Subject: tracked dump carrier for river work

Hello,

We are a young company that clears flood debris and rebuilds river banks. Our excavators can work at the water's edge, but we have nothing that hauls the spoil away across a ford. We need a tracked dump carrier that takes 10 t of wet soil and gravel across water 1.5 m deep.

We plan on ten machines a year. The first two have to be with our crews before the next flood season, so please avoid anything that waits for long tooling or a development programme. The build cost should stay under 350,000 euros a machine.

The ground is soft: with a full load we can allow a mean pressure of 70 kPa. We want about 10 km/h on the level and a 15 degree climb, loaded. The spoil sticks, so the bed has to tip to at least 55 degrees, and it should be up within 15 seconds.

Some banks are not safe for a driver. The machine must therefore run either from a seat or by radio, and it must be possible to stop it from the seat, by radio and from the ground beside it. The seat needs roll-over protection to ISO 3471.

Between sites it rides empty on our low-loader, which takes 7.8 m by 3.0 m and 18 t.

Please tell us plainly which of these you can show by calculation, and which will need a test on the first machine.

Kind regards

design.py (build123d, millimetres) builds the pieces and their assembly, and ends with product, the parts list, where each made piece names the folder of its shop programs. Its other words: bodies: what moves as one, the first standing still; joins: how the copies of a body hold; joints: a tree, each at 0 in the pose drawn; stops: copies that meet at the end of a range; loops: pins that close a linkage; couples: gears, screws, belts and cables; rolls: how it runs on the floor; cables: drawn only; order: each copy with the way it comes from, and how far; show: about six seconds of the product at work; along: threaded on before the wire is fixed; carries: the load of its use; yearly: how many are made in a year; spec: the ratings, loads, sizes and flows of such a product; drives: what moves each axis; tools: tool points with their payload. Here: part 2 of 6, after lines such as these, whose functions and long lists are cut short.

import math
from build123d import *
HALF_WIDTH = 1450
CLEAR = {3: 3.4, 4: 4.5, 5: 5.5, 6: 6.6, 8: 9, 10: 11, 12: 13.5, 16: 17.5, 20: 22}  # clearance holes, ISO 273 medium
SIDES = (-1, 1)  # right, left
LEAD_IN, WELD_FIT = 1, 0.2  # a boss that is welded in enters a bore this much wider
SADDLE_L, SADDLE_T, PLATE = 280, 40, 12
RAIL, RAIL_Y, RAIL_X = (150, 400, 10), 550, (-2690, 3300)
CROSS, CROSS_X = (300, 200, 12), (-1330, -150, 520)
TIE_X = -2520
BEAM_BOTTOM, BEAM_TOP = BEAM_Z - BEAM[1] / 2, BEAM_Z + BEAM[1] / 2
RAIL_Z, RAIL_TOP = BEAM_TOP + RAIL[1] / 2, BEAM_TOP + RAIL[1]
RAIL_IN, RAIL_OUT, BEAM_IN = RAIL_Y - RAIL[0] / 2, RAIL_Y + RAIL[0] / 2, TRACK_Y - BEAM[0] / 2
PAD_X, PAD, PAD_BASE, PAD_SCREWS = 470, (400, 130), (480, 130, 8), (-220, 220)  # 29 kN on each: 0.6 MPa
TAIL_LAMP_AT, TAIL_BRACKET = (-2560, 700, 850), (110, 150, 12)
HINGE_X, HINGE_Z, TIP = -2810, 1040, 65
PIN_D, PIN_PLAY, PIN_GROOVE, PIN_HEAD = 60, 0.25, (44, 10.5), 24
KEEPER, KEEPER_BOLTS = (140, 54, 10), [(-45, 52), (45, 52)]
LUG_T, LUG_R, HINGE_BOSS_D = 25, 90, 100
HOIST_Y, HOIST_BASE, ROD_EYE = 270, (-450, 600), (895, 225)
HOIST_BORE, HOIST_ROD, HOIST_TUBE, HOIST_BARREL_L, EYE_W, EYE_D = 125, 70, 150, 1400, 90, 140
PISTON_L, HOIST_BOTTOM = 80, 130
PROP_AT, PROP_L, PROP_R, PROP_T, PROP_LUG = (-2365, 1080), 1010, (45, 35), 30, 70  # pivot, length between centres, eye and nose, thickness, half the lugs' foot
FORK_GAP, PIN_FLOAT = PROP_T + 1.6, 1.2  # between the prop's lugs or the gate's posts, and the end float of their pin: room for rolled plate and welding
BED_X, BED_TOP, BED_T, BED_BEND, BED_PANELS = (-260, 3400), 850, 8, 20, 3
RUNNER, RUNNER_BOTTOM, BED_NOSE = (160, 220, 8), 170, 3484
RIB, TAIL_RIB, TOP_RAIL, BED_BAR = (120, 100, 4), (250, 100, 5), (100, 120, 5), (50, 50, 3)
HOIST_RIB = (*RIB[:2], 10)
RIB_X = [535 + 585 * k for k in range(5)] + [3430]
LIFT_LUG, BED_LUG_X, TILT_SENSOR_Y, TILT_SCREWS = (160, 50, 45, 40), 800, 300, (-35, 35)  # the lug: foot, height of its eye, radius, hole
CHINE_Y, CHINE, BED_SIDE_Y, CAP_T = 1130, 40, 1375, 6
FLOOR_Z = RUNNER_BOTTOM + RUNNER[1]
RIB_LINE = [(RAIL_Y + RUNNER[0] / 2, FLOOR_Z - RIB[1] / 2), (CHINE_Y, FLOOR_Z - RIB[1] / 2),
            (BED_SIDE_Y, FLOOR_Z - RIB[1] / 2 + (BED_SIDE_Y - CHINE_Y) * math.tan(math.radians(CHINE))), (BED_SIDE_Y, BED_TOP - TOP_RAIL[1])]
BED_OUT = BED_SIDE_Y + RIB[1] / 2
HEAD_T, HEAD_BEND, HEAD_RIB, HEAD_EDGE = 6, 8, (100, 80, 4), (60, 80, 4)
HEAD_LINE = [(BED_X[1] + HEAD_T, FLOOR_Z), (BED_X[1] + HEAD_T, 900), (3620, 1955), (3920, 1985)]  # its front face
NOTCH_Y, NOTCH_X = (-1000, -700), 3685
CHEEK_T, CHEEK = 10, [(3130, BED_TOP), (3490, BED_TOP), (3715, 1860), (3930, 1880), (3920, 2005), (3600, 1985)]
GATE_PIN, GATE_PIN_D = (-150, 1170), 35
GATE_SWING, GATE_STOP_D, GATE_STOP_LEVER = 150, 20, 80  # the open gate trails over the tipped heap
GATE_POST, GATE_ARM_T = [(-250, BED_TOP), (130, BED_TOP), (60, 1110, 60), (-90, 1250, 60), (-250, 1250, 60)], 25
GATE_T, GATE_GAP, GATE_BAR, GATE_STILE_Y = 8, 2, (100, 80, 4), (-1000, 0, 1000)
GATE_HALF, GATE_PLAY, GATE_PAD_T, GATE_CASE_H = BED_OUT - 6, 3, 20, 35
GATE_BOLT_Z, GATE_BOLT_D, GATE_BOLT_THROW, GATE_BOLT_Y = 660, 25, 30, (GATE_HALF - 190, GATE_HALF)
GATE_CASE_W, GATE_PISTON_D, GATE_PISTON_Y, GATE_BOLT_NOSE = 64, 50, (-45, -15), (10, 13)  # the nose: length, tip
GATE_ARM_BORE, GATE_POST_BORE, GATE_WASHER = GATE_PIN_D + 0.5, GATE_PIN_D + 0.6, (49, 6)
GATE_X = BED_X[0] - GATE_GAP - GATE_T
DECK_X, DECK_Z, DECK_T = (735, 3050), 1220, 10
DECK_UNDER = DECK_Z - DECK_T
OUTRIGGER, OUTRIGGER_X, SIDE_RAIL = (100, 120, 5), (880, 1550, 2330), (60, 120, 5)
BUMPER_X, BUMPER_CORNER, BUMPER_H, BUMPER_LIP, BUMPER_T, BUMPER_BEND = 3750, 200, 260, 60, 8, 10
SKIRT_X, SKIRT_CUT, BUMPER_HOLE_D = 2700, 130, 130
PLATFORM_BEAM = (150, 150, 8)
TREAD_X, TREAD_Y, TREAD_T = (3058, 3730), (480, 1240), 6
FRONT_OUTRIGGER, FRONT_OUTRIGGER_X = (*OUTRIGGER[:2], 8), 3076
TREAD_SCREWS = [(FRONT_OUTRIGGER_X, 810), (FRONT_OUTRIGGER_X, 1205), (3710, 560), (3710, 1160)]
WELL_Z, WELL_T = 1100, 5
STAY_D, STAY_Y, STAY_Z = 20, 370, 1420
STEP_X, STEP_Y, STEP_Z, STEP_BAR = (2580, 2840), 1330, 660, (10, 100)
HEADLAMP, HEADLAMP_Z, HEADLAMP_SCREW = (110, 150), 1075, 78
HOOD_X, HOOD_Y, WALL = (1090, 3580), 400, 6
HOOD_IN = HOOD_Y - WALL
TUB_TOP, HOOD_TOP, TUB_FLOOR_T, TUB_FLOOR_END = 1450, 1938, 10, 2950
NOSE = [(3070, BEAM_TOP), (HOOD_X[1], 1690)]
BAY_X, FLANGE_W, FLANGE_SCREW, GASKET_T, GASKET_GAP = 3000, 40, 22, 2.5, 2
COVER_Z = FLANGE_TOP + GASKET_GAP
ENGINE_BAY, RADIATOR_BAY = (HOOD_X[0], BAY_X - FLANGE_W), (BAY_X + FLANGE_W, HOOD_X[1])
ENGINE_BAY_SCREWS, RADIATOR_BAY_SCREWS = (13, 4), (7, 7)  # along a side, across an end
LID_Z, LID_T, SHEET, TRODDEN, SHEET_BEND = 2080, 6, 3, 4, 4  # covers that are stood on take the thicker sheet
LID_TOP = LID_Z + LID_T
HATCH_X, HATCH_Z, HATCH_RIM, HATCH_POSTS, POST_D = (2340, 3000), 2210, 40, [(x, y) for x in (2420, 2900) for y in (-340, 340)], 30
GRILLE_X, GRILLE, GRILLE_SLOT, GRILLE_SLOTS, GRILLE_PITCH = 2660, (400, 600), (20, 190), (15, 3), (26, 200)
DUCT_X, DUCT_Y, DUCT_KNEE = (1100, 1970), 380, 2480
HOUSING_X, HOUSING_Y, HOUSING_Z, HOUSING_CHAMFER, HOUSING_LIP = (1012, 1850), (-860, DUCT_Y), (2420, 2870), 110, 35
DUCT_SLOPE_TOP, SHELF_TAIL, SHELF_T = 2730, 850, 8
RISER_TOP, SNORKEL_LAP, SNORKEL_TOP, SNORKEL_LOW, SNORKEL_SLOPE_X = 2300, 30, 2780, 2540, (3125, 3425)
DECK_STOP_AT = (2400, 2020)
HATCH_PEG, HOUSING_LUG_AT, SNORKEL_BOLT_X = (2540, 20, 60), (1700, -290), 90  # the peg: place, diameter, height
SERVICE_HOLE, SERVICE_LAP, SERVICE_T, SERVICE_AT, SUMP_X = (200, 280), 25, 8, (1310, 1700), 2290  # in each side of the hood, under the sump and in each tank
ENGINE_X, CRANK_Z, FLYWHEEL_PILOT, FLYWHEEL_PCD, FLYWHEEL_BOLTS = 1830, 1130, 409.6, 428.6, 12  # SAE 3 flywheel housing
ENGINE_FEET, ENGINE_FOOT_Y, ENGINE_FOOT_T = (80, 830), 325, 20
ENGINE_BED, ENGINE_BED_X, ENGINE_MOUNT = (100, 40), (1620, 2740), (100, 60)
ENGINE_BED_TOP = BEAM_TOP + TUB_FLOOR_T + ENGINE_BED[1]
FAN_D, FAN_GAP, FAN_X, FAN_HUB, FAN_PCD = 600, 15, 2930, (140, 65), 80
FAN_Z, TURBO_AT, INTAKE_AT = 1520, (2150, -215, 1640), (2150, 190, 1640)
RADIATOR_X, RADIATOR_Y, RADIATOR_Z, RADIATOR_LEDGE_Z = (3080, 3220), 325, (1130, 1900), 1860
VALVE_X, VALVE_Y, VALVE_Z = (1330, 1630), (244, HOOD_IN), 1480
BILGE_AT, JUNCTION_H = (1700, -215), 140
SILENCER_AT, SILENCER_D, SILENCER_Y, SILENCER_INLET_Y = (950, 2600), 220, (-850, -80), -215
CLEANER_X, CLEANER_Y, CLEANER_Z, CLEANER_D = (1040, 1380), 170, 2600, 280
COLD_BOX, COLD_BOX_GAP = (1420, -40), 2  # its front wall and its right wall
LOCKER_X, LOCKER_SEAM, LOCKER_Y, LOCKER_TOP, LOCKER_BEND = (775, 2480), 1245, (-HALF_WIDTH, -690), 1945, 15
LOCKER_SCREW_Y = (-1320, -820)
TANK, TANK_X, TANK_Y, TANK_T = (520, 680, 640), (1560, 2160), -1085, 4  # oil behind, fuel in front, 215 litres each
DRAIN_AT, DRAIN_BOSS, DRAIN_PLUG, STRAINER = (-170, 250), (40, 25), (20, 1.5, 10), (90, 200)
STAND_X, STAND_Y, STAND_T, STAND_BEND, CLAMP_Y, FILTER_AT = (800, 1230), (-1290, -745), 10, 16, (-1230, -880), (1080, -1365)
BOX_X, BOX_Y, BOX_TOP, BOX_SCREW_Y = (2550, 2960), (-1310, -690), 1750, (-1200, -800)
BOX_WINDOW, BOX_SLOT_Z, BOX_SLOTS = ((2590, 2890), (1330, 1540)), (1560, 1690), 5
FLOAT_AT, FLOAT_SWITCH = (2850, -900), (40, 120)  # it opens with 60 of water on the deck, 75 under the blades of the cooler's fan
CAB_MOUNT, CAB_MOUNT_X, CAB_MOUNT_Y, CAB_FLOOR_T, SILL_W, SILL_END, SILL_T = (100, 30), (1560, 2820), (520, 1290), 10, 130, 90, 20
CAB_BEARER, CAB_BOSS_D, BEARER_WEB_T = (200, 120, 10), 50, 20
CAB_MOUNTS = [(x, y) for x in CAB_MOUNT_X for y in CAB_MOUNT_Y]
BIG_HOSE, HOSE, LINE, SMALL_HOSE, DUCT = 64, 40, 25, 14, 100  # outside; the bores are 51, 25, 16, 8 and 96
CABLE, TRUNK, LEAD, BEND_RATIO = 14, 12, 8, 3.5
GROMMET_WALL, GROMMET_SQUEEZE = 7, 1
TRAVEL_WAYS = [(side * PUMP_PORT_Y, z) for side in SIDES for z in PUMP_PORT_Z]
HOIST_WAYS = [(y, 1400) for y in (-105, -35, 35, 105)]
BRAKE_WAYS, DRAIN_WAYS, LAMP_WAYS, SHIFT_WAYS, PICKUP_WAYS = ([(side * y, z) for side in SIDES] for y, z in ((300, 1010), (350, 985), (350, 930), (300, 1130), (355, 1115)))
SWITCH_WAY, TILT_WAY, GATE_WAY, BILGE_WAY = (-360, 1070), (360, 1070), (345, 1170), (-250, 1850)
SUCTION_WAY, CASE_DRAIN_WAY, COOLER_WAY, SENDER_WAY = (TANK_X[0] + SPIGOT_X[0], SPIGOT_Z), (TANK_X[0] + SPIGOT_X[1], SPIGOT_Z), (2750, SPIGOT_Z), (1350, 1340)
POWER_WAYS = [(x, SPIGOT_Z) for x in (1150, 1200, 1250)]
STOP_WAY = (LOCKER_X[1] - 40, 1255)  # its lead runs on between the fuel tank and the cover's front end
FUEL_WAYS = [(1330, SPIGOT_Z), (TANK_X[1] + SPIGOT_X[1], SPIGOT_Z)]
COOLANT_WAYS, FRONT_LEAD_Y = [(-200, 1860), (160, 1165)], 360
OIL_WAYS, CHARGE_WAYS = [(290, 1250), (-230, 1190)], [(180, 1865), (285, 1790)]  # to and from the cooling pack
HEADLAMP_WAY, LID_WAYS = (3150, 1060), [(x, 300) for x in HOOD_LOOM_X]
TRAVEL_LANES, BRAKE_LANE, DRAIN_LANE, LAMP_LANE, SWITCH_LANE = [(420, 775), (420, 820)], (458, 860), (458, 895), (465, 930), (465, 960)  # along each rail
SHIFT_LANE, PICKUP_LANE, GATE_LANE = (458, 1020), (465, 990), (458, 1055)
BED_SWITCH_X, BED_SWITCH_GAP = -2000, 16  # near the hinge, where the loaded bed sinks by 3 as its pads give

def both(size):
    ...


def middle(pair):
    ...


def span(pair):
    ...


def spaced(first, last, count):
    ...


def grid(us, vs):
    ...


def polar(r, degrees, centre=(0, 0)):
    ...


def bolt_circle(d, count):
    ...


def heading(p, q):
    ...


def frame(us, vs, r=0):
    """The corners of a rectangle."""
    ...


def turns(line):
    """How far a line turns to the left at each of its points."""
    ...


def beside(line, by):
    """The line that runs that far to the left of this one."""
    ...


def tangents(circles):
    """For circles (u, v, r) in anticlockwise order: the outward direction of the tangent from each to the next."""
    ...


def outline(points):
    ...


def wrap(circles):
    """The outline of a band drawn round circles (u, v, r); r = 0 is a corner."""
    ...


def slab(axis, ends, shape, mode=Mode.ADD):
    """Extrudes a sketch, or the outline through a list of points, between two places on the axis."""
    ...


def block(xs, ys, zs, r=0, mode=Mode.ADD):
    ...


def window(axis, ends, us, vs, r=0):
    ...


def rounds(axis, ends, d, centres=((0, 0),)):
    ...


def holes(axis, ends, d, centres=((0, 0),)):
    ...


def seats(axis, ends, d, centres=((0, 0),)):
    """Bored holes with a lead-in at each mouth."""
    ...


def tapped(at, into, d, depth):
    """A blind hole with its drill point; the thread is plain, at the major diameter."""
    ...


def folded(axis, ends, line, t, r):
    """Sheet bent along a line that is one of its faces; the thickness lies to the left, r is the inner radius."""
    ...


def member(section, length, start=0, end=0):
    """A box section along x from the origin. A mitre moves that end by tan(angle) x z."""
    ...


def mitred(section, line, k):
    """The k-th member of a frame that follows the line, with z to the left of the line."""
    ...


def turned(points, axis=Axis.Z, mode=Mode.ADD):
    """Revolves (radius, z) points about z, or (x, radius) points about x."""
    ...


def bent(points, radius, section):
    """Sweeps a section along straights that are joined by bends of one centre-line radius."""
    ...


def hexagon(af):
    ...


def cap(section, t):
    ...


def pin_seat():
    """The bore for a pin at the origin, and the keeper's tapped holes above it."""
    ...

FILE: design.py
def make_cylinder_lug():
    """Its z points to the cross member."""
    with BuildPart() as lug:
        reach = CROSS_X[1] - CROSS[0] / 2 - HOIST_BASE[0]
        slab("y", both(LUG_T), wrap([(0, 0, LUG_R), (HOIST_BASE[1] - BEAM_BOTTOM, reach, 0), (HOIST_BASE[1] - BEAM_TOP, reach, 0)]))
        pin_seat()
    return lug.part


def make_bed_pad():
    with BuildPart() as pad:
        high, half = HINGE_Z + RUNNER_BOTTOM - RAIL_TOP, PAD[1] / 2
        block(both(PAD_BASE[0]), both(PAD_BASE[1]), (0, PAD_BASE[2]), 10)
        slab("x", both(PAD[0]), [(-half, PAD_BASE[2]), (half, PAD_BASE[2]), (half - 5, high, 8), (5 - half, high, 8)])
        holes("z", (0, PAD_BASE[2]), CLEAR[10], grid(PAD_SCREWS, [0]))
    return pad.part


# The prop lies on the rear cross member. Swung up against the floor, it catches behind the second hoist rib as the bed sinks to 54 degrees.
PROP_REST = math.degrees(math.asin((PROP_AT[1] - BEAM_TOP - PROP_R[1]) / PROP_L))
PROP_REACH = FLOOR_Z - PROP_R[1] - polar(math.dist((HINGE_X, HINGE_Z), PROP_AT), heading((HINGE_X, HINGE_Z), PROP_AT) - TIP)[1]
PROP_SWING = PROP_REST + TIP + math.degrees(math.asin(PROP_REACH / PROP_L))


def make_bed_prop():
    """It bears the empty bed, and the cylinders' pull up to the relief of the lowering line."""
    with BuildPart() as prop:
        slab("y", both(PROP_T), wrap([(0, 0, PROP_R[0]), (PROP_L, 0, PROP_R[1])]))
        holes("y", both(PROP_T), GATE_ARM_BORE)
    return prop.part


def make_prop_lug():
    with BuildPart() as lug:
        x = TIE_X + RAIL[0] / 2 - PROP_AT[0]
        slab("y", both(PLATE), wrap([(0, 0, PROP_R[0]), (x, PROP_LUG - 20, 0), (x, -PROP_LUG - 20, 0)]))
        holes("y", both(PLATE), GATE_POST_BORE)
    return lug.part


# Hoist

def tipped(point):
    """Where a point of the bed lies in the frame."""
    return polar(math.hypot(*point), heading((0, 0), point) + TIP, (HINGE_X, HINGE_Z))


HOIST_OPEN = math.dist(HOIST_BASE, tipped(ROD_EYE))
HOIST_CLOSED = math.dist(HOIST_BASE, (HINGE_X + ROD_EYE[0], HINGE_Z + ROD_EYE[1]))
HOIST_STROKE = HOIST_OPEN - HOIST_CLOSED
HOIST_PORTS = [(200, -25), (200, 25)]  # G3/4, on the load-holding valve


def make_hoist_barrel():
    with BuildPart() as barrel:
        r, end, gland = HOIST_TUBE / 2, HOIST_BARREL_L, HOIST_BOTTOM + PISTON_L + HOIST_STROKE
        turned([(95, 0), (95, r - 10), (105, r), (end - 90, r), (end - 90, r + 6), (end - 15, r + 6), (end - 15, r - 15), (end, r - 20), (end, 0)], Axis.X)
        slab("y", both(EYE_W), wrap([(0, 0, EYE_D / 2), (100, -45, 0), (100, 45, 0)]))
        block((160, 280), both(100), (r - 20, r + 55), 8)
        rounds("x", (280, end - 130), 25, [(0, r + 35)])
        block((end - 170, end - 120), both(44), (r - 10, r + 52), 6)
        holes("x", (HOIST_BOTTOM - 5, gland), HOIST_BORE)
        holes("x", (gland, end), HOIST_ROD + 0.1)
        holes("y", both(EYE_W), PIN_D)
    return barrel.part


def make_hoist_rod():
    with BuildPart() as rod:
        tail = HOIST_BOTTOM - HOIST_CLOSED
        turned([(tail, 0), (tail, HOIST_BORE / 2 - 0.05), (tail + PISTON_L, HOIST_BORE / 2 - 0.05), (tail + PISTON_L, HOIST_ROD / 2), (-50, HOIST_ROD / 2), (-50, 0)], Axis.X)
        rounds("y", both(EYE_W), EYE_D)
        holes("y", both(EYE_W), PIN_D)
    return rod.part


def keeper_pin(grip):
    r, (groove, wide), tip = (PIN_D - PIN_PLAY) / 2, PIN_GROOVE, -grip - 6
    turned([(0, tip), (r - 2, tip), (r, tip + 5), (r, 0), (groove / 2, 0), (groove / 2, wide), (r, wide), (r, PIN_HEAD - 1), (r - 1, PIN_HEAD), (0, PIN_HEAD)])


CYLINDER_GRIP, HINGE_GRIP = EYE_W + 2 + 2 * LUG_T, RUNNER[0] + 2 * LUG_T


def make_cylinder_pin():
    with BuildPart() as pin:
        keeper_pin(CYLINDER_GRIP)
    return pin.part


def make_hinge_pin():
    with BuildPart() as pin:
        keeper_pin(HINGE_GRIP)
    return pin.part


def make_pin_keeper():
    with BuildPart() as keeper:
        edge = PIN_GROOVE[0] / 2 + 0.5
        block(both(KEEPER[0]), (edge, edge + KEEPER[1]), (0, KEEPER[2]), 6)
        holes("z", (0, KEEPER[2]), CLEAR[12], KEEPER_BOLTS)
    return keeper.part


# Bed

BED_SKIN = beside([(0, RIB_LINE[0][1]), *RIB_LINE[1:3], (BED_SIDE_Y, BED_TOP)], RIB[1] / 2)  # outer face, from the middle to the left rim
PANEL_L = span(BED_X) / BED_PANELS


def make_bed_panel():
    """Six panels make floor and sides, as the laser's table is 2500 x 1250"""
    with BuildPart() as panel:
        folded("x", both(PANEL_L), [(y, z - FLOOR_Z) for y, z in BED_SKIN], BED_T, BED_BEND)
    return panel.part


def make_bed_runner():
    with BuildPart() as runner:
        member(RUNNER, BED_NOSE - BED_X[0] - CAP_T)
    return runner.part


def make_runner_cap():
    with BuildPart() as plate:
        cap(RUNNER, CAP_T)
    return plate.part


def make_top_rail():
    with BuildPart() as rail:
        member(TOP_RAIL, BED_NOSE - BED_X[0] - CAP_T)
    return rail.part


def make_top_rail_cap():
    with BuildPart() as plate:
        cap(TOP_RAIL, CAP_T)
    return plate.part


RUNNER_IN = RAIL_Y - RUNNER[0] / 2


def make_middle_rib():
    with BuildPart() as rib:
        member(RIB, 2 * RUNNER_IN)
    return rib.part


def make_hoist_rib():
    """Two of them carry the rod brackets: 21 kN m at relief pressure, 190 MPa."""
    with BuildPart() as rib:
        member(HOIST_RIB, 2 * RUNNER_IN)
    return rib.part


def make_floor_rib():
    with BuildPart() as rib:
        mitred(RIB, RIB_LINE, 0)
    return rib.part


def make_chine_rib():
    with BuildPart() as rib:
        mitred(RIB, RIB_LINE, 1)
    return rib.part


def make_side_rib():
    with BuildPart() as rib:
        mitred(RIB, RIB_LINE, 2)
    return rib.part


def make_middle_tail_rib():
    with BuildPart() as rib:
        member(TAIL_RIB, 2 * RUNNER_IN)
        holes("y", (-TAIL_RIB[0] / 2, TAIL_RIB[2] - TAIL_RIB[0] / 2), 6, [(RUNNER_IN + TILT_SENSOR_Y + y, 0) for y in TILT_SCREWS])
    return rib.part


def make_floor_tail_rib():
    with BuildPart() as rib:
        mitred(TAIL_RIB, RIB_LINE, 0)
    return rib.part


def make_chine_tail_rib():
    with BuildPart() as rib:
        mitred(TAIL_RIB, RIB_LINE, 1)
    return rib.part


def make_side_tail_rib():
    with BuildPart() as rib:
        mitred(TAIL_RIB, RIB_LINE, 2)
    return rib.part


def make_bed_bar():
    with BuildPart() as bar:
        member(BED_BAR, 2 * RUNNER_IN)
    return bar.part


def make_lifting_lug():
    with BuildPart() as lug:
        foot, high, r, hole = LIFT_LUG
        slab("y", both(PLATE), wrap([(-foot / 2, 0, 0), (foot / 2, 0, 0), (0, high, r)]))
        holes("y", both(PLATE), hole, [(0, high)])
    return lug.part


def make_tilt_sensor():
    with BuildPart() as sensor:
        block(both(span(TILT_SCREWS) + 18), both(50), (0, 5), 8)
        block(both(48), both(50), (5, 28), 5)
        holes("z", (0, 5), CLEAR[6], grid(TILT_SCREWS, [0]))
    return sensor.part


def make_hinge_fork():
    with BuildPart() as fork:
        top = FLOOR_Z - RIB[1] - 10
        slab("y", both(LUG_T), wrap([(0, 0, LUG_R), (135, top - 15, 15), (-135, top - 15, 15)]))
        pin_seat()
    return fork.part


def make_rod_bracket():
    with BuildPart() as bracket:
        rear, front = RIB_X[0] + RIB[0] / 2 - ROD_EYE[0], RIB_X[1] - RIB[0] / 2 - ROD_EYE[0]
        top, knee = FLOOR_Z - ROD_EYE[1], FLOOR_Z - RIB[1] - ROD_EYE[1]
        slab("y", both(LUG_T), wrap([(0, 0, LUG_R - 10), (front, knee, 0), (front, top, 0), (rear, top, 0), (rear, knee, 0)]))
        pin_seat()
    return bracket.part


HEAD_PROFILE = [(x - HEAD_LINE[0][0], z - FLOOR_Z) for x, z in HEAD_LINE]
HEAD_RIB_LINE = beside(HEAD_LINE, -HEAD_RIB[1] / 2)
HEAD_HALF = BED_OUT - CHEEK_T


def head_wing(side):
    """An outer panel of the headboard, trimmed to the bed's section below the rim."""
    folded("y", sorted((side * RAIL_Y, side * HEAD_HALF)), HEAD_PROFILE, HEAD_T, HEAD_BEND)
    trim = [*BED_SKIN[1:], (BED_OUT, BED_TOP), (BED_OUT, FLOOR_Z)]
    slab("x", both(4 * HEAD_T), [(side * y, z - FLOOR_Z) for y, z in trim], Mode.SUBTRACT)


def make_head_middle():
    with BuildPart() as panel:
        folded("y", both(2 * RAIL_Y), HEAD_PROFILE, HEAD_T, HEAD_BEND)
    return panel.part


def make_head_left():
    with BuildPart() as panel:
        head_wing(1)
    return panel.part


def make_head_right():
    """The notch in the canopy clears the exhaust stack."""
    with BuildPart() as panel:
        head_wing(-1)
        start = NOTCH_X - HEAD_LINE[2][0]
        canopy = Plane((HEAD_PROFILE[2][0], 0, HEAD_PROFILE[2][1])).rotated((0, -heading(*HEAD_LINE[2:]), 0))
        extrude(canopy * outline(frame((start, start + 400), NOTCH_Y, 90)), amount=2 * HEAD_T, both=True, mode=Mode.SUBTRACT)
    return panel.part


def make_head_foot_rib():
    with BuildPart() as rib:
        mitred(HEAD_RIB, HEAD_RIB_LINE, 0)
    return rib.part


CANOPY_MITRE, CANOPY_L = 90 + turns(HEAD_LINE)[2], math.dist(*HEAD_RIB_LINE[2:])
CANOPY_START = HEAD_RIB[1] / 2 / math.cos(math.radians(CANOPY_MITRE))


def make_head_long_rib():
    """It stops short of the canopy's bend, which vents it."""
    with BuildPart() as rib:
        member(HEAD_RIB, math.dist(*HEAD_RIB_LINE[1:3]) + CANOPY_START - HEAD_BEND, turns(HEAD_LINE)[1] / 2, -CANOPY_MITRE)
    return rib.part


def make_canopy_rib():
    with BuildPart() as rib:
        member(HEAD_RIB, CANOPY_L - CANOPY_START - HEAD_EDGE[0], CANOPY_MITRE)
    return rib.part


def make_head_inner_belt():
    with BuildPart() as belt:
        member(HEAD_RIB, RAIL_Y - HEAD_RIB[0])
    return belt.part


def make_head_lower_belt():
    with BuildPart() as belt:
        member(HEAD_RIB, BED_SKIN[-1][0] - RAIL_Y - HEAD_RIB[0] / 2)
    return belt.part


def make_head_upper_belt():
    with BuildPart() as belt:
        member(HEAD_RIB, HEAD_HALF - RAIL_Y - HEAD_RIB[0] / 2)
    return belt.part


def make_long_canopy_edge():
    with BuildPart() as edge:
        member(HEAD_EDGE, HEAD_HALF - NOTCH_Y[1])
    return edge.part


def make_short_canopy_edge():
    with BuildPart() as edge:
        member(HEAD_EDGE, HEAD_HALF + NOTCH_Y[0])
    return edge.part


def make_head_cheek():
    with BuildPart() as cheek:
        slab("y", both(CHEEK_T), [(x - BED_X[1], z - BED_TOP) for x, z in CHEEK])
    return cheek.part


# Tail gate

GATE_POST_Y = (FORK_GAP + PLATE) / 2
GATE_GRIP = 2 * GATE_POST_Y + PLATE
GATE_PIN_L = GATE_GRIP + PIN_FLOAT  # the washer seats on the pin's end; the pin stands in the middle of its float
GATE_BAR_Z = (FLOOR_Z + GATE_BAR[0] / 2, BED_TOP - GATE_BAR[0] / 2)
GATE_BOLT_X = GATE_X - GATE_PAD_T - GATE_CASE_H
GATE_ARM = [(0, 0, 45), (GATE_X - GATE_PIN[0] - 20, -50, 60), (GATE_X - GATE_BAR[1] - GATE_PIN[0], BED_TOP - GATE_PIN[1], 0), (GATE_X - GATE_PIN[0], BED_TOP - GATE_PIN[1], 0)]
GATE_STOP = polar(GATE_STOP_LEVER, tangents(GATE_ARM)[0] - GATE_SWING + 90, polar(GATE_ARM[0][2] + GATE_STOP_D / 2, tangents(GATE_ARM)[0] - GATE_SWING))
GATE_SCREWS = grid((GATE_BOLT_Y[0] + 25, GATE_BOLT_Y[1] - 25), (GATE_BOLT_Z - 48, GATE_BOLT_Z + 48))


def make_gate_post():
    with BuildPart() as post:
        slab("y", both(PLATE), [(p[0] - GATE_PIN[0], p[1] - GATE_PIN[1], *p[2:]) for p in GATE_POST])
        holes("y", both(PLATE), GATE_POST_BORE)
    return post.part


def make_gate_pin():
    with BuildPart() as pin:
        r, head, tip = GATE_PIN_D / 2, GATE_WASHER[0] / 2, -GATE_PIN_L
        turned([(0, tip), (r - 1, tip), (r, tip + 1), (r, 0), (head, 0), (head, 7), (head - 1, 8), (0, 8)])
        tapped((0, 0, tip), (0, 0, 1), 12, 24)
    return pin.part


def make_gate_washer():
    with BuildPart() as washer:
        rounds("z", (0, GATE_WASHER[1]), GATE_WASHER[0])
        holes("z", (0, GATE_WASHER[1]), CLEAR[12])
    return washer.part


def make_gate_arm():
    with BuildPart() as arm:
        slab("y", both(GATE_ARM_T), wrap(GATE_ARM))
        seats("y", both(GATE_ARM_T), GATE_ARM_BORE)
    return arm.part


def make_gate_stop():
    """The back of the arm meets it when the gate stands wide open."""
    with BuildPart() as stop:
        rounds("y", both(FORK_GAP), GATE_STOP_D)
    return stop.part


def make_gate_leaf():
    """Half of the gate's plate."""
    with BuildPart() as leaf:
        slab("x", both(GATE_T), [(0, 0), (CHINE_Y, 0), (GATE_HALF, RIB_LINE[2][1] - FLOOR_Z + 40), (GATE_HALF, BED_TOP - FLOOR_Z), (0, BED_TOP - FLOOR_Z)])
    return leaf.part


def make_gate_pad():
    """It takes the bolt's 23 kN to stile and top bar, should a full bed be tipped with the gate shut"""
    with BuildPart() as pad:
        slab("x", both(GATE_PAD_T), frame((GATE_STILE_Y[2] + GATE_BAR[0] / 2, GATE_HALF), (-70, BED_TOP - GATE_BAR[0] - GATE_BOLT_Z)))
        holes("x", both(GATE_PAD_T), 10, [(y, z - GATE_BOLT_Z) for y, z in GATE_SCREWS])
    return pad.part


def make_gate_top_bar():
    with BuildPart() as bar:
        member(GATE_BAR, 2 * GATE_HALF)
    return bar.part


def make_gate_bottom_bar():
    with BuildPart() as bar:
        member(GATE_BAR, 2 * CHINE_Y)
    return bar.part


def make_gate_stile():
    with BuildPart() as stile:
        member(GATE_BAR, span(GATE_BAR_Z) - GATE_BAR[0])
    return stile.part


def make_gate_catch():
    with BuildPart() as catch:
        slab("y", both(PLATE), frame((-45, 210), both(90), 20))
        holes("y", both(PLATE), GATE_BOLT_D + GATE_PLAY)
    return catch.part


def make_gate_bolt_case():
    """Along y, its foot toward +x. Charge pressure draws the bolt with 2.9 kN as the hoist starts; the spring inside shoots it once the bed is down."""
    with BuildPart() as case:
        ys, foot = both(span(GATE_BOLT_Y)), GATE_CASE_H
        slab("x", (foot - 6, foot), frame(ys, both(124), 8))
        block((-GATE_CASE_W / 2, foot), ys, both(GATE_CASE_W))
        holes("y", (GATE_PISTON_Y[1], ys[1]), GATE_BOLT_D + 0.1)
        holes("y", (GATE_PISTON_Y[0] - GATE_BOLT_THROW, GATE_PISTON_Y[1]), GATE_PISTON_D)
        holes("x", (foot - 6, foot), CLEAR[10], [(y - middle(GATE_BOLT_Y), z - GATE_BOLT_Z) for y, z in GATE_SCREWS])
    return case.part


def make_gate_bolt():
    """Its tapered nose finds the catch and pulls the gate home."""
    with BuildPart() as bolt:
        r, piston, (back, front), shank = GATE_BOLT_D / 2, GATE_PISTON_D / 2 - 0.05, GATE_PISTON_Y, BED_OUT + PLATE - middle(GATE_BOLT_Y)
        tip = shank + GATE_BOLT_NOSE[0]
        revolve(outline([(0, back), (piston, back), (piston, front), (r, front), (r, shank), (GATE_BOLT_NOSE[1] / 2, tip), (0, tip)]), axis=Axis.Y)
    return bolt.part


# Decks and platform

OUTRIGGER_Y = (RAIL_OUT + PLATE, HALF_WIDTH - SIDE_RAIL[0])
LOCKER_SCREWS = grid((LOCKER_X[0] - 18, LOCKER_X[1] + 18), LOCKER_SCREW_Y)
BOX_SCREWS = grid((BOX_X[0] - 18, BOX_X[1] + 18), BOX_SCREW_Y)
TANK_SCREWS = grid(both(TANK[0] + 38), both(TANK[1] - 120))
FILTER_SCREWS = grid(both(150), [0])
COOLER_AT = (middle(BOX_WINDOW[0]), BOX_Y[0] + 15)
COOLER_SCREWS = grid(both(240), [170])


def shifted(points, by):
    return [(p[0] + by[0], p[1] + by[1], *p[2:]) for p in points]


def seen_from(origin, points):
    return shifted(points, (-origin[0], -origin[1]))


def make_right_deck():
    with BuildPart() as deck:
        block((0, span(DECK_X)), (HOOD_Y - HALF_WIDTH, 0), (-DECK_T, 0))
        screws = LOCKER_SCREWS + BOX_SCREWS + shifted(FILTER_SCREWS, FILTER_AT) + shifted(COOLER_SCREWS, COOLER_AT) + [FLOAT_AT]
        screws += [p for x in TANK_X for p in shifted(TANK_SCREWS, (x, TANK_Y))]
        holes("z", (-DECK_T, 0), DRAIN_BOSS[0] + 20, [(x + DRAIN_AT[0] - DECK_X[0], TANK_Y + DRAIN_AT[1] + HOOD_Y) for x in TANK_X])
        holes("z", (-DECK_T, 0), 10, seen_from((DECK_X[0], -HOOD_Y), screws))
    return deck.part


def make_left_deck():
    with BuildPart() as deck:
        block((0, span(DECK_X)), (0, HALF_WIDTH - HOOD_Y), (-DECK_T, 0))
        holes("z", (-DECK_T, 0), CLEAR[20], seen_from((DECK_X[0], HOOD_Y), CAB_MOUNTS))
    return deck.part


def root_plate(section):
    """It spreads an outrigger's load over the web of the rail"""
    slab("x", (0, PLATE), frame(both(section[0] + 40), (RAIL_Z - DECK_UNDER, 0), 10))


def make_outrigger_plate():
    with BuildPart() as plate:
        root_plate(OUTRIGGER)
    return plate.part


def make_bearer_plate():
    with BuildPart() as plate:
        root_plate(CAB_BEARER)
    return plate.part


def make_cab_bearer():
    """In a roll-over at 126 kN the outer mount loads it with 135 kN, 88 kN m at the root; it yields at 92."""
    with BuildPart() as bearer:
        member(CAB_BEARER, span(OUTRIGGER_Y))
        holes("z", (CAB_BEARER[1] / 2 - CAB_BEARER[2], CAB_BEARER[1] / 2), CAB_BOSS_D, [(CAB_MOUNT_Y[1] - OUTRIGGER_Y[0], 0)])
    return bearer.part


def make_bearer_web():
    """Two tie the top of each bearer to the rail."""
    with BuildPart() as web:
        slab("x", both(BEARER_WEB_T), frame((0, RAIL[0]), (0, DECK_UNDER - RAIL_TOP)))
    return web.part


def make_cab_boss():
    with BuildPart() as boss:
        r, low = (CAB_BOSS_D - WELD_FIT) / 2, RAIL_TOP - DECK_UNDER
        turned([(0, low), (r - 1, low), (r, low + 1), (r, 0), (0, 0)])
        tapped((0, 0, 0), (0, 0, -1), 20, 36)
    return boss.part


def make_outrigger():
    with BuildPart() as outrigger:
        member(OUTRIGGER, span(OUTRIGGER_Y))
    return outrigger.part


def make_front_outrigger():
    with BuildPart() as outrigger:
        member(FRONT_OUTRIGGER, span(OUTRIGGER_Y))
        holes("z", (OUTRIGGER[1] / 2 - FRONT_OUTRIGGER[2], OUTRIGGER[1] / 2), 8, [(y - OUTRIGGER_Y[0], 0) for _, y in TREAD_SCREWS[:2]])
    return outrigger.part


def make_side_rail():
    with BuildPart() as rail:
        member(SIDE_RAIL, SKIRT_X - DECK_X[0])
    return rail.part


def make_platform_beam():
    with BuildPart() as beam:
        member(PLATFORM_BEAM, BUMPER_X - BUMPER_T - RAIL_X[1] - PLATE)
    return beam.part


def rim(ends, mitres, inward=1):
    """A length of the platform's rim along x: an angle whose lip is mitred for a 45 degree corner."""
    slope, bend = math.tan(math.radians(22.5)), BUMPER_T + BUMPER_BEND
    line = [(0, -BUMPER_H), (0, 0), (inward * BUMPER_LIP, 0)]
    web = [x + way * BUMPER_T * slope * mitre for x, way, mitre in zip(ends, (1, -1), mitres)]
    folded("x", web, line[::-inward], BUMPER_T, BUMPER_BEND)
    for x, way, mitre in zip(ends, (1, -1), mitres):
        if mitre:
            cut = [(0, 0), (bend * slope, 0), (bend * slope, bend), (BUMPER_LIP * slope, BUMPER_LIP), (0, BUMPER_LIP)]
            slab("z", (-bend, 0), [(x + way * u, inward * v) for u, v in cut], Mode.SUBTRACT)


def make_bumper():
    with BuildPart() as bumper:
        rim(both(2 * (HALF_WIDTH - BUMPER_CORNER)), (True, True))
        holes("y", (0, BUMPER_T), BUMPER_HOLE_D, [(0, -BUMPER_H / 2 - 10)])
        holes("z", (-BUMPER_T, 0), 8, [(side * y, BUMPER_X - x) for x, y in TREAD_SCREWS[2:] for side in SIDES])
    return bumper.part


def make_bumper_corner():
    with BuildPart() as corner:
        rim(both(BUMPER_CORNER * math.sqrt(2)), (True, True))
        z = HEADLAMP_Z - DECK_UNDER
        window("y", (0, BUMPER_T), both(HEADLAMP[0] + 2), (z - HEADLAMP[1] / 2 - 1, z + HEADLAMP[1] / 2 + 1), 15)
        holes("y", (0, BUMPER_T), 8, grid(both(2 * HEADLAMP_SCREW), [z]))
    return corner.part


def skirt(inward):
    rim((0, BUMPER_X - BUMPER_CORNER - SKIRT_X), (False, True), inward)
    slab("y", both(4 * BUMPER_T), [(0, -BUMPER_H), (SKIRT_CUT, -BUMPER_H), (0, SKIRT_CUT - BUMPER_H)], Mode.SUBTRACT)


def make_right_skirt():
    with BuildPart() as plate:
        skirt(1)
    return plate.part


def make_left_skirt():
    with BuildPart() as plate:
        skirt(-1)
    return plate.part


def make_tread_panel():
    with BuildPart() as panel:
        block(both(span(TREAD_X)), both(span(TREAD_Y)), both(TREAD_T), 10)
        holes("z", both(TREAD_T), CLEAR[8], seen_from((middle(TREAD_X), middle(TREAD_Y)), TREAD_SCREWS))
    return panel.part


def make_well_plate():
    with BuildPart() as plate:
        block((0, BUMPER_X - BUMPER_T - RAIL_X[1] - PLATE), both(2 * RAIL_IN), (-WELL_T, 0))
    return plate.part


def nose(z):
    """The point of the tub's sloping front at that height."""
    return (NOSE[0][0] + (z - NOSE[0][1]) / math.tan(math.radians(heading(*NOSE))), z)


STAY_LINE = [nose(STAY_Z), (BUMPER_X - BUMPER_LIP + 22, DECK_UNDER)]

def make_stay():
    with BuildPart() as stay:
        length, way = math.dist(*STAY_LINE), heading(*STAY_LINE)
        a, b = (STAY_D * math.tan(math.radians(mitre)) for mitre in (90 - heading(*NOSE) + way, way - 90 + 180))
        rounds("x", (-40, length + 40), STAY_D)
        slab("y", both(2 * STAY_D), [(-a, -STAY_D), (length - b, -STAY_D), (length + b, STAY_D), (a, STAY_D)], Mode.INTERSECT)
    return stay.part


STEP_PATH = [(x, 0, z) for x, z in ((0, 0), (0, STEP_Z - DECK_UNDER), (span(STEP_X), STEP_Z - DECK_UNDER), (span(STEP_X), 0))]
STEP_BEND = 35


def make_foot_step():
    with BuildPart() as step:
        bent(STEP_PATH, STEP_BEND, outline(frame(both(STEP_BAR[0]), both(STEP_BAR[1]))))
    return step.part


def make_headlamp():
    """Its flange lies on z = 0, the case behind it."""
    with BuildPart() as lamp:
        block(both(HEADLAMP[0]), both(HEADLAMP[1]), (-70, 0), 15)
        block(both(2 * HEADLAMP_SCREW + 26), both(HEADLAMP[1] + 20), (0, 4), 20)
        holes("z", (0, 4), CLEAR[8], grid(both(2 * HEADLAMP_SCREW), [0]))
    return lamp.part


def make_headlamp_lens():
    with BuildPart() as lens:
        rounds("z", (4, 10), 62, grid([0], both(72)))
        block(both(20), both(30), (4, 6))
    return lens.part


def make_tail_bracket():
    with BuildPart() as bracket:
        block(both(TAIL_BRACKET[0]), both(TAIL_BRACKET[1]), (-TAIL_BRACKET[2], 0))
        holes("z", (-TAIL_BRACKET[2], 0), 12)
    return bracket.part


def stud(length=18, d=12):
    rounds("z", (-length, 0), d)


def make_tail_lamp():
    with BuildPart() as lamp:
        turned([(0, 0), (55, 0), (55, 30), (45, 100, 30), (0, 100)])
        stud(TAIL_BRACKET[2])
    return lamp.part


def make_bed_switch():
    with BuildPart() as switch:
        rounds("z", (0, HINGE_Z + RUNNER_BOTTOM - RAIL_TOP - BED_SWITCH_GAP), 30)
        slab("z", (0, 12), hexagon(36))
        stud(RAIL[2], 10)
    return switch.part


def make_hose_clamp():
    """It stands on a cross member, against the rail; its halves are drawn as one"""
    with BuildPart() as clamp:
        slab("x", both(30), frame((TRAVEL_LANES[0][0] - 30, RAIL_IN), (0, GATE_LANE[1] + 20 - BEAM_TOP)))
        for d, lanes in ((HOSE, TRAVEL_LANES), (LINE, [DRAIN_LANE]), (SMALL_HOSE, [BRAKE_LANE, SHIFT_LANE, GATE_LANE]), (LEAD, [LAMP_LANE, SWITCH_LANE, PICKUP_LANE])):
            holes("x", both(30), d, seen_from((0, BEAM_TOP), lanes))
    return clamp.part


# Tub and hood

REAR_WAYS = {HOSE: TRAVEL_WAYS, LINE: HOIST_WAYS + [BILGE_WAY] + DRAIN_WAYS, SMALL_HOSE: BRAKE_WAYS + SHIFT_WAYS + [GATE_WAY], LEAD: LAMP_WAYS + PICKUP_WAYS + [SWITCH_WAY, TILT_WAY]}
RIGHT_WAYS = {BIG_HOSE: [SUCTION_WAY], HOSE: [COOLER_WAY, CASE_DRAIN_WAY], CABLE: POWER_WAYS + FUEL_WAYS, LEAD: [HEADLAMP_WAY, SENDER_WAY, STOP_WAY]}
LEFT_WAYS = {LEAD: [HEADLAMP_WAY]}
FAN_WALL_WAYS = {BIG_HOSE: COOLANT_WAYS + CHARGE_WAYS, HOSE: OIL_WAYS, LEAD: [(side * FRONT_LEAD_Y, HEADLAMP_WAY[1]) for side in SIDES]}


def way_holes(axis, ends, ways, origin):
    for d, centres in ways.items():
        holes(axis, ends, d + 2 * GROMMET_WALL, seen_from(origin, centres))


def make_grommet(d, wall):
    """Squeezed 12% between its hose and the hole, it seals both and takes the pull."""
    with BuildPart() as grommet:
        r, seat = d / 2, d / 2 + GROMMET_WALL
        turned([(r, -5), (seat, -5), (seat + 2, 0), (seat + GROMMET_SQUEEZE, 0), (seat + GROMMET_SQUEEZE, wall), (seat + 5, wall), (seat + 5, wall + 5), (r, wall + 5)])
    return grommet.part


SERVICE_COVER = [size + 2 * SERVICE_LAP for size in SERVICE_HOLE]
SERVICE_SCREWS = grid(both(SERVICE_HOLE[0] + SERVICE_LAP), spaced(*both(SERVICE_HOLE[1] + SERVICE_LAP), 3))


def service_hole(axis, ends, centre=(0, 0), screw=6):
    slab(axis, ends, shifted(frame(*map(both, SERVICE_HOLE), 20), centre), Mode.SUBTRACT)
    holes(axis, ends, screw, shifted(SERVICE_SCREWS, centre))


def service_plate(t):
    block(*map(both, SERVICE_COVER), (0, t), 12)


def make_service_gasket():
    with BuildPart() as gasket:
        service_plate(GASKET_T)
        service_hole("z", (0, GASKET_T), screw=CLEAR[6])
    return gasket.part


def make_service_cover():
    """Behind the right one lie the fuses and behind the left one the return filter; the one underneath drains the tub and opens the way to the sump's plug."""
    with BuildPart() as cover:
        service_plate(SERVICE_T)
        holes("z", (0, SERVICE_T), CLEAR[6], SERVICE_SCREWS)
    return cover.part


TUB_CORNER, BILGE_SCREWS = (HOOD_X[0], BEAM_TOP), grid(both(140), [0])


def tub_side(ways):
    slab("y", both(WALL), seen_from(TUB_CORNER, [TUB_CORNER, NOSE[0], nose(TUB_TOP), (HOOD_X[0], TUB_TOP)]))
    way_holes("y", both(WALL), ways, TUB_CORNER)


def make_left_tub_side():
    with BuildPart() as side:
        tub_side(LEFT_WAYS)
    return side.part


def make_right_tub_side():
    with BuildPart() as side:
        tub_side(RIGHT_WAYS)
    return side.part


def make_tub_floor():
    with BuildPart() as floor:
        block((0, TUB_FLOOR_END - HOOD_X[0]), both(2 * HOOD_IN), (0, TUB_FLOOR_T))
        service_hole("z", (0, TUB_FLOOR_T), (SUMP_X - HOOD_X[0], 0))
        holes("z", (0, TUB_FLOOR_T), 8, shifted(BILGE_SCREWS, (BILGE_AT[0] - HOOD_X[0], BILGE_AT[1])))
    return floor.part


def make_tub_nose():
    with BuildPart() as plate:
        folded("y", both(2 * HOOD_IN), seen_from(NOSE[0], [(TUB_FLOOR_END, BEAM_TOP), NOSE[0], nose(TUB_TOP)]), WALL, 8)
    return plate.part


def make_tub_rear_wall():
    with BuildPart() as wall:
        slab("x", (0, WALL), frame(both(2 * HOOD_IN), (TUB_FLOOR_T, HOOD_TOP - BEAM_TOP)))
        way_holes("x", (0, WALL), REAR_WAYS, (0, BEAM_TOP))
    return wall.part


def make_fan_wall():
    """It parts the cold bay from the hot one, and the fan turns in its hole. Bilge water passes the notch"""
    with BuildPart() as wall:
        slab("x", both(WALL), frame(both(2 * HOOD_IN), (WALL, HOOD_TOP - BEAM_TOP)))
        window("x", both(WALL), both(120), (-20, 40), 15)
        holes("x", both(WALL), FAN_D + 2 * FAN_GAP, [(0, FAN_Z - BEAM_TOP)])
        way_holes("x", both(WALL), FAN_WALL_WAYS, (0, BEAM_TOP))
    return wall.part


def make_hood_side():
    with BuildPart() as side:
        slab("y", both(WALL), seen_from((HOOD_X[0], TUB_TOP), [(HOOD_X[0], TUB_TOP), nose(TUB_TOP), NOSE[1], (HOOD_X[1], HOOD_TOP), (HOOD_X[0], HOOD_TOP)]))
        service_hole("y", both(WALL), (SERVICE_AT[0] - HOOD_X[0], SERVICE_AT[1] - TUB_TOP))
    return side.part


def make_hood_front():
    with BuildPart() as front:
        folded("y", both(2 * HOOD_IN), seen_from(NOSE[1], [nose(TUB_TOP), NOSE[1], (HOOD_X[1], HOOD_TOP)]), WALL, 8)
    return front.part


def flange_screws(bay, counts):
    """Seen from the middle of the bay."""
    x, y = span(bay) / 2, HOOD_Y
    return grid(spaced(20 - x, x - 20, counts[0]), both(2 * (y + FLANGE_SCREW))) + grid(both(2 * (x + FLANGE_SCREW)), spaced(50 - y, y - 50, counts[1]))


def flange(bay, counts, t, hole):
    block(both(span(bay) + 2 * FLANGE_W), both(2 * (HOOD_Y + FLANGE_W)), (0, t), 12)
    window("z", (0, t), both(span(bay) - 2 * WALL), both(2 * HOOD_IN), 4)
    holes("z", (0, t), hole, flange_screws(bay, counts))


def make_engine_bay_flange():
    with BuildPart() as plate:
        flange(ENGINE_BAY, ENGINE_BAY_SCREWS, PLATE, 8)
    return plate.part


def make_radiator_bay_flange():
    with BuildPart() as plate:
        flange(RADIATOR_BAY, RADIATOR_BAY_SCREWS, PLATE, 8)
    return plate.part


def make_engine_bay_gasket():
    with BuildPart() as gasket:
        flange(ENGINE_BAY, ENGINE_BAY_SCREWS, GASKET_T, CLEAR[8])
    return gasket.part


def make_radiator_bay_gasket():
    with BuildPart() as gasket:
        flange(RADIATOR_BAY, RADIATOR_BAY_SCREWS, GASKET_T, CLEAR[8])
    return gasket.part


def make_collar_flange():
    with BuildPart() as plate:
        flange(ENGINE_BAY, ENGINE_BAY_SCREWS, WALL, CLEAR[8])
    return plate.part


def make_riser_flange():
    with BuildPart() as plate:
        flange(RADIATOR_BAY, RADIATOR_BAY_SCREWS, WALL, CLEAR[8])
    return plate.part


COLLAR_Z = COVER_Z + WALL


def collar_side():
    slab("y", both(WALL), frame(both(span(ENGINE_BAY)), (0, LID_Z - COLLAR_Z)))


def make_left_collar_side():
    with BuildPart() as side:
        collar_side()
    return side.part


def make_right_collar_side():
    with BuildPart() as side:
        collar_side()
        holes("y", both(WALL), 22.4, seen_from((middle(ENGINE_BAY), COLLAR_Z), [DECK_STOP_AT]))
    return side.part


def make_collar_end():
    with BuildPart() as end:
        slab("x", both(WALL), frame(both(2 * HOOD_IN), (0, LID_Z - COLLAR_Z)))
    return end.part


GRILLE_SCREWS = grid(both(GRILLE[0] - 100), both(GRILLE[1] + 30))


def make_hood_lid():
    with BuildPart() as lid:
        x = ENGINE_BAY[0]
        block((0, span(ENGINE_BAY)), both(2 * HOOD_Y), (0, LID_T))
        window("z", (0, LID_T), (DUCT_X[0] + 50 - x, DUCT_X[1] - 40 - x), both(2 * DUCT_Y - 80), 30)
        window("z", (0, LID_T), [GRILLE_X + u - x for u in both(GRILLE[0])], both(GRILLE[1]), 10)
        holes("z", (0, LID_T), 6, shifted(GRILLE_SCREWS, (GRILLE_X - x, 0)))
        way_holes("z", (0, LID_T), {TRUNK: LID_WAYS}, (x, 0))
    return lid.part


def make_hatch_grille():
    """The cooling air leaves through it; it keeps hands from the fan, and comes off for the engine's daily checks."""
    with BuildPart() as grille:
        block(both(GRILLE[0] + 40), both(GRILLE[1] + 60), (0, SHEET), 10)
        with BuildSketch() as slots:
            with GridLocations(*GRILLE_PITCH, *GRILLE_SLOTS):
                SlotOverall(*GRILLE_SLOT[::-1], rotation=90)
        extrude(slots.sketch, amount=SHEET, mode=Mode.SUBTRACT)
        holes("z", (0, SHEET), CLEAR[6], GRILLE_SCREWS)
    return grille.part


def post(height, d=POST_D):
    turned([(0, 0), (d / 2, 0), (d / 2, height - 1), (d / 2 - 1, height), (0, height)])
    tapped((0, 0, height), (0, 0, -1), 10, 22)


def make_hatch_post():
    with BuildPart() as stub:
        post(HATCH_Z - LID_TOP)
    return stub.part


def make_hatch():
    with BuildPart() as hatch:
        folded("x", both(span(HATCH_X)), [(-HOOD_Y, HATCH_RIM), (-HOOD_Y, 0), (HOOD_Y, 0), (HOOD_Y, HATCH_RIM)], TRODDEN, SHEET_BEND)
        holes("z", (0, TRODDEN), CLEAR[10], seen_from((middle(HATCH_X), 0), HATCH_POSTS))
    return hatch.part


def make_hatch_end():
    with BuildPart() as end:
        slab("x", both(TRODDEN), frame(both(2 * (HOOD_Y - TRODDEN)), (0, HATCH_RIM - TRODDEN), SHEET_BEND))
    return end.part


def make_hatch_peg():
    with BuildPart() as peg:
        rounds("z", (0, HATCH_PEG[2]), HATCH_PEG[1])
    return peg.part


SHELF_UNDER = HOUSING_Z[0] - SHELF_T
DUCT_FRONT = [(DUCT_X[1], LID_TOP), (DUCT_X[1], DUCT_KNEE), (HOUSING_X[1] + SHEET, DUCT_SLOPE_TOP)]


def make_duct_side():
    with BuildPart() as side:
        x = HOUSING_X[1] + SHEET
        slab("y", both(SHEET), seen_from((DUCT_X[0], LID_TOP), [(DUCT_X[0], LID_TOP), *DUCT_FRONT, (x, SHELF_UNDER), (DUCT_X[0], SHELF_UNDER)]))
    return side.part


def make_duct_front():
    with BuildPart() as front:
        folded("y", both(2 * (DUCT_Y - SHEET)), seen_from(DUCT_FRONT[0], DUCT_FRONT), SHEET, SHEET_BEND)
    return front.part


def make_duct_rear():
    with BuildPart() as rear:
        slab("x", (0, SHEET), frame(both(2 * (DUCT_Y - SHEET)), (0, SHELF_UNDER - LID_TOP)))
    return rear.part


HOUSING_SCREWS = grid(spaced(HOUSING_X[0] + 60, HOUSING_X[1] - 60, 4), (HOUSING_Y[0] - 20, HOUSING_Y[1] + 20))
SILENCER_SCREWS = grid((SILENCER_AT[0] + 135, SILENCER_AT[0] + 175), (SILENCER_Y[0] + 150, SILENCER_Y[1] - 340))
CLEANER_SCREWS = grid((CLEANER_X[0] + 85, CLEANER_X[1] - 85), (CLEANER_Y - 165, CLEANER_Y + 165))


def make_housing_shelf():
    with BuildPart() as shelf:
        block((0, HOUSING_X[1] - SHELF_TAIL), (HOUSING_Y[0] - HOUSING_LIP, HOUSING_Y[1] + HOUSING_LIP), (-SHELF_T, 0), 10)
        window("z", (-SHELF_T, 0), (CLEANER_X[1] + 70 - SHELF_TAIL, HOUSING_X[1] - 40 - SHELF_TAIL), both(2 * DUCT_Y - 80), 30)
        holes("z", (-SHELF_T, 0), 8, seen_from((SHELF_TAIL, 0), HOUSING_SCREWS + SILENCER_SCREWS + CLEANER_SCREWS))
    return shelf.part


HOUSING_H = span(HOUSING_Z)
HOUSING_LINE = [(HOUSING_Y[1], 0), (HOUSING_Y[1], HOUSING_H), (HOUSING_Y[0] + HOUSING_CHAMFER, HOUSING_H), (HOUSING_Y[0], HOUSING_H - HOUSING_CHAMFER), (HOUSING_Y[0], 0)]


def make_housing_shell():
    with BuildPart() as shell:
        line = [(HOUSING_Y[1] + HOUSING_LIP, SHEET), (HOUSING_Y[1], SHEET), *HOUSING_LINE[1:4], (HOUSING_Y[0], SHEET), (HOUSING_Y[0] - HOUSING_LIP, SHEET)]
        folded("x", (0, span(HOUSING_X)), line, SHEET, SHEET_BEND)
        holes("z", (0, SHEET), CLEAR[8], seen_from((HOUSING_X[0], 0), HOUSING_SCREWS))
        for x in spaced(160, 520, 7):
            window("y", (HOUSING_Y[0], HOUSING_Y[0] + SHEET), (x, x + 36), (255, 275), 6)
        for z in spaced(100, 380, 6):  # the air cleaner's inlet, away from the silencer
            window("y", (HOUSING_Y[1] - SHEET, HOUSING_Y[1]), (50, COLD_BOX[0] - HOUSING_X[0] - 40), (z - 15, z + 15), 6)
    return shell.part


def inside(line, t, r):
    """The outline of an end plate that fits in a shell folded along the line."""
    return [(*p, r if turn else 0) for p, turn in zip(beside(line, t), turns(line))]


def make_housing_front():
    with BuildPart() as front:
        slab("x", (-SHEET, 0), inside(HOUSING_LINE, SHEET, SHEET_BEND))
    return front.part


def make_housing_rear():
    with BuildPart() as rear:
        slab("x", (0, SHEET), inside(HOUSING_LINE, SHEET, SHEET_BEND))
        window("x", (0, SHEET), (HOUSING_Y[0] - 20, SILENCER_Y[1] + 20), (-20, SILENCER_AT[1] + SILENCER_D / 2 + 5 - HOUSING_Z[0]), 15)
    return rear.part


def make_cold_box_wall():
    """It parts the air cleaner from the silencer and from the hot air that rises through the duct"""
    with BuildPart() as wall:
        inset = SHEET + COLD_BOX_GAP
        folded("z", (0, HOUSING_H - inset), seen_from(COLD_BOX, [(HOUSING_X[0] + inset, COLD_BOX[1]), COLD_BOX, (COLD_BOX[0], HOUSING_Y[1] - inset)]), SHEET, SHEET_BEND)
        way_holes("x", (-SHEET, 0), {DUCT: [(CLEANER_Y, CLEANER_Z)]}, (COLD_BOX[1], HOUSING_Z[0]))
    return wall.part


SNORKEL_Z, SNORKEL_Y, SNORKEL_BOLT_Z = RISER_TOP - SNORKEL_LAP, HOOD_Y + SHEET, RISER_TOP - SNORKEL_LAP / 2
SNORKEL_BOLTS = [(middle(RADIATOR_BAY) + x, SNORKEL_BOLT_Z) for x in both(2 * SNORKEL_BOLT_X)]


def make_riser_wall():
    """Two halves make the riser."""
    with BuildPart() as wall:
        x = span(RADIATOR_BAY) / 2
        folded("z", (0, RISER_TOP - COLLAR_Z), [(0, -HOOD_Y), (x, -HOOD_Y), (x, HOOD_Y), (0, HOOD_Y)], SHEET, SHEET_BEND)
        holes("y", both(2 * HOOD_Y), CLEAR[8], [(SNORKEL_BOLT_X, SNORKEL_BOLT_Z - COLLAR_Z)])
    return wall.part


def make_snorkel():
    with BuildPart() as snorkel:
        rear, high, low = -span(RADIATOR_BAY), SNORKEL_TOP - SNORKEL_Z, SNORKEL_LOW - SNORKEL_Z
        a, b = (x - HOOD_X[1] for x in SNORKEL_SLOPE_X)
        folded("z", (0, high), [(rear, -SNORKEL_Y), (SHEET, -SNORKEL_Y), (SHEET, SNORKEL_Y), (rear, SNORKEL_Y)], SHEET, SHEET_BEND)
        slab("y", both(2 * SNORKEL_Y), [(rear, low), (a, low), (b, high), (rear, high)], Mode.SUBTRACT)
        holes("y", both(2 * SNORKEL_Y), CLEAR[8], seen_from((HOOD_X[1], SNORKEL_Z), SNORKEL_BOLTS))
    return snorkel.part


def make_snorkel_back():
    with BuildPart() as back:
        slab("x", (-SHEET, 0), frame(both(2 * SNORKEL_Y), (0, SNORKEL_LOW - SNORKEL_Z)))
    return back.part


def make_snorkel_brow():
    """It sheds spray from the front of the mouth."""
    with BuildPart() as brow:
        folded("y", both(2 * HOOD_Y), [(-SHEET_BEND, 0), (SNORKEL_SLOPE_X[1] - HOOD_X[1], 0), (SNORKEL_SLOPE_X[1] - HOOD_X[1] - 60, -50)], SHEET, SHEET_BEND)
    return brow.part


def make_stop_button():
    """Its collar lies on z = 0; the contact block passes the 22 mm hole."""
    with BuildPart() as button:
        turned([(0, -55), (10, -55), (10, -22), (11, -21), (11, 0), (30, 0), (30, 2), (15, 2), (15, 14), (10, 14), (10, 24), (20, 26), (20, 40, 8), (0, 40)])
    return button.part


def make_button_nut():
    with BuildPart() as nut:
        slab("z", (0, 6), hexagon(28))
        holes("z", (0, 6), 22)
    return nut.part


# Power unit

ENGINE_MOUNTS = grid([ENGINE_X + x for x in ENGINE_FEET], both(2 * ENGINE_FOOT_Y))
ENGINE_FOOT_Z = ENGINE_BED_TOP + ENGINE_MOUNT[1]
FAN_SCREWS = bolt_circle(FAN_PCD, 4)
RADIATOR_SCREWS = grid(both(80), both(2 * (RADIATOR_Y + 40)))
VALVE_SCREWS = grid(both(span(VALVE_X) - 40), both(90))


def make_engine_bed():
    with BuildPart() as bar:
        block((0, span(ENGINE_BED_X)), both(ENGINE_BED[0]), (-ENGINE_BED[1], 0))
        for x in ENGINE_FEET:
            tapped((ENGINE_X + x - ENGINE_BED_X[0], 0, 0), (0, 0, -1), 16, 24)
    return bar.part


def make_rubber_mount(size, d, below, above):
    with BuildPart() as mount:
        r, h = size[0] / 2, size[1]
        turned([(0, -below), (d / 2, -below), (d / 2, 0), (r, 0), (r, 4), (r - 5, h / 2), (r, h - 4), (r, h), (d / 2, h), (d / 2, h + above), (0, h + above)])
    return mount.part


def make_engine():
    """From the middle of the flywheel housing's face."""
    with BuildPart() as engine:
        foot, fan = ENGINE_FOOT_Z - CRANK_Z, FAN_Z - CRANK_Z
        slab("x", (120, 930), [(-110, -330, 30), (110, -330, 30), (130, -160), (190, -140), (190, 60), (140, 180), (140, 470), (120, 480), (120, 560), (100, 640, 25), (-100, 640, 25),
                               (-120, 560), (-120, 480), (-140, 470), (-140, 180), (-190, 60), (-190, -140), (-130, -160)])
        rounds("x", (0, 130), 470)
        holes("x", (0, 12), FLYWHEEL_PILOT)
        holes("x", (0, 24), 10, bolt_circle(FLYWHEEL_PCD, FLYWHEEL_BOLTS))
        for x, side in grid(ENGINE_FEET, SIDES):
            leg = [(150, -60), (150, -170), (260, foot), (ENGINE_FOOT_Y + 50, foot), (ENGINE_FOOT_Y + 50, foot + ENGINE_FOOT_T), (275, foot + ENGINE_FOOT_T), (215, -60)]
            slab("x", (x - 45, x + 45), [(side * y, z) for y, z in leg])
        holes("z", (foot, foot + ENGINE_FOOT_T), CLEAR[16], grid(ENGINE_FEET, both(2 * ENGINE_FOOT_Y)))
        for x, y, z in (TURBO_AT, INTAKE_AT):
            rounds("x", (x - ENGINE_X, 860), 130, [(y * 0.9, z - CRANK_Z - 90)])  # manifold
            rounds("x", (x - ENGINE_X, x - ENGINE_X + 220), 170, [(y, z - CRANK_Z)])  # turbine, compressor
        rounds("x", (140, 420), 120, [(-235, 20)])  # starter
        rounds("x", (560, 740), 170, [(-215, 230)])  # alternator
        block((300, 560), (130, 215), (120, 320), 10)  # engine controller
        rounds("x", (930, 980), 240)  # damper
        rounds("z", (-342, -330), 30, [(SUMP_X - ENGINE_X, 0)])  # sump plug
        rounds("x", (930, FAN_X - ENGINE_X), FAN_HUB[0], [(0, fan)])
        holes("x", (FAN_X - ENGINE_X - 20, FAN_X - ENGINE_X), 10, shifted(FAN_SCREWS, (0, fan)))
    return engine.part


def make_fan():
    """From the face of its spacer. The blades are drawn flat"""
    with BuildPart() as fan:
        rounds("x", (0, FAN_HUB[1]), FAN_HUB[0])
        for a in [360 * k / 7 for k in range(7)]:
            slab("x", [BAY_X - FAN_X + u for u in both(40)], [polar(62, a - 20), polar(FAN_D / 2, a - 13), polar(FAN_D / 2, a + 13), polar(62, a + 20)])
        holes("x", (0, FAN_HUB[1]), CLEAR[10], FAN_SCREWS)
    return fan.part
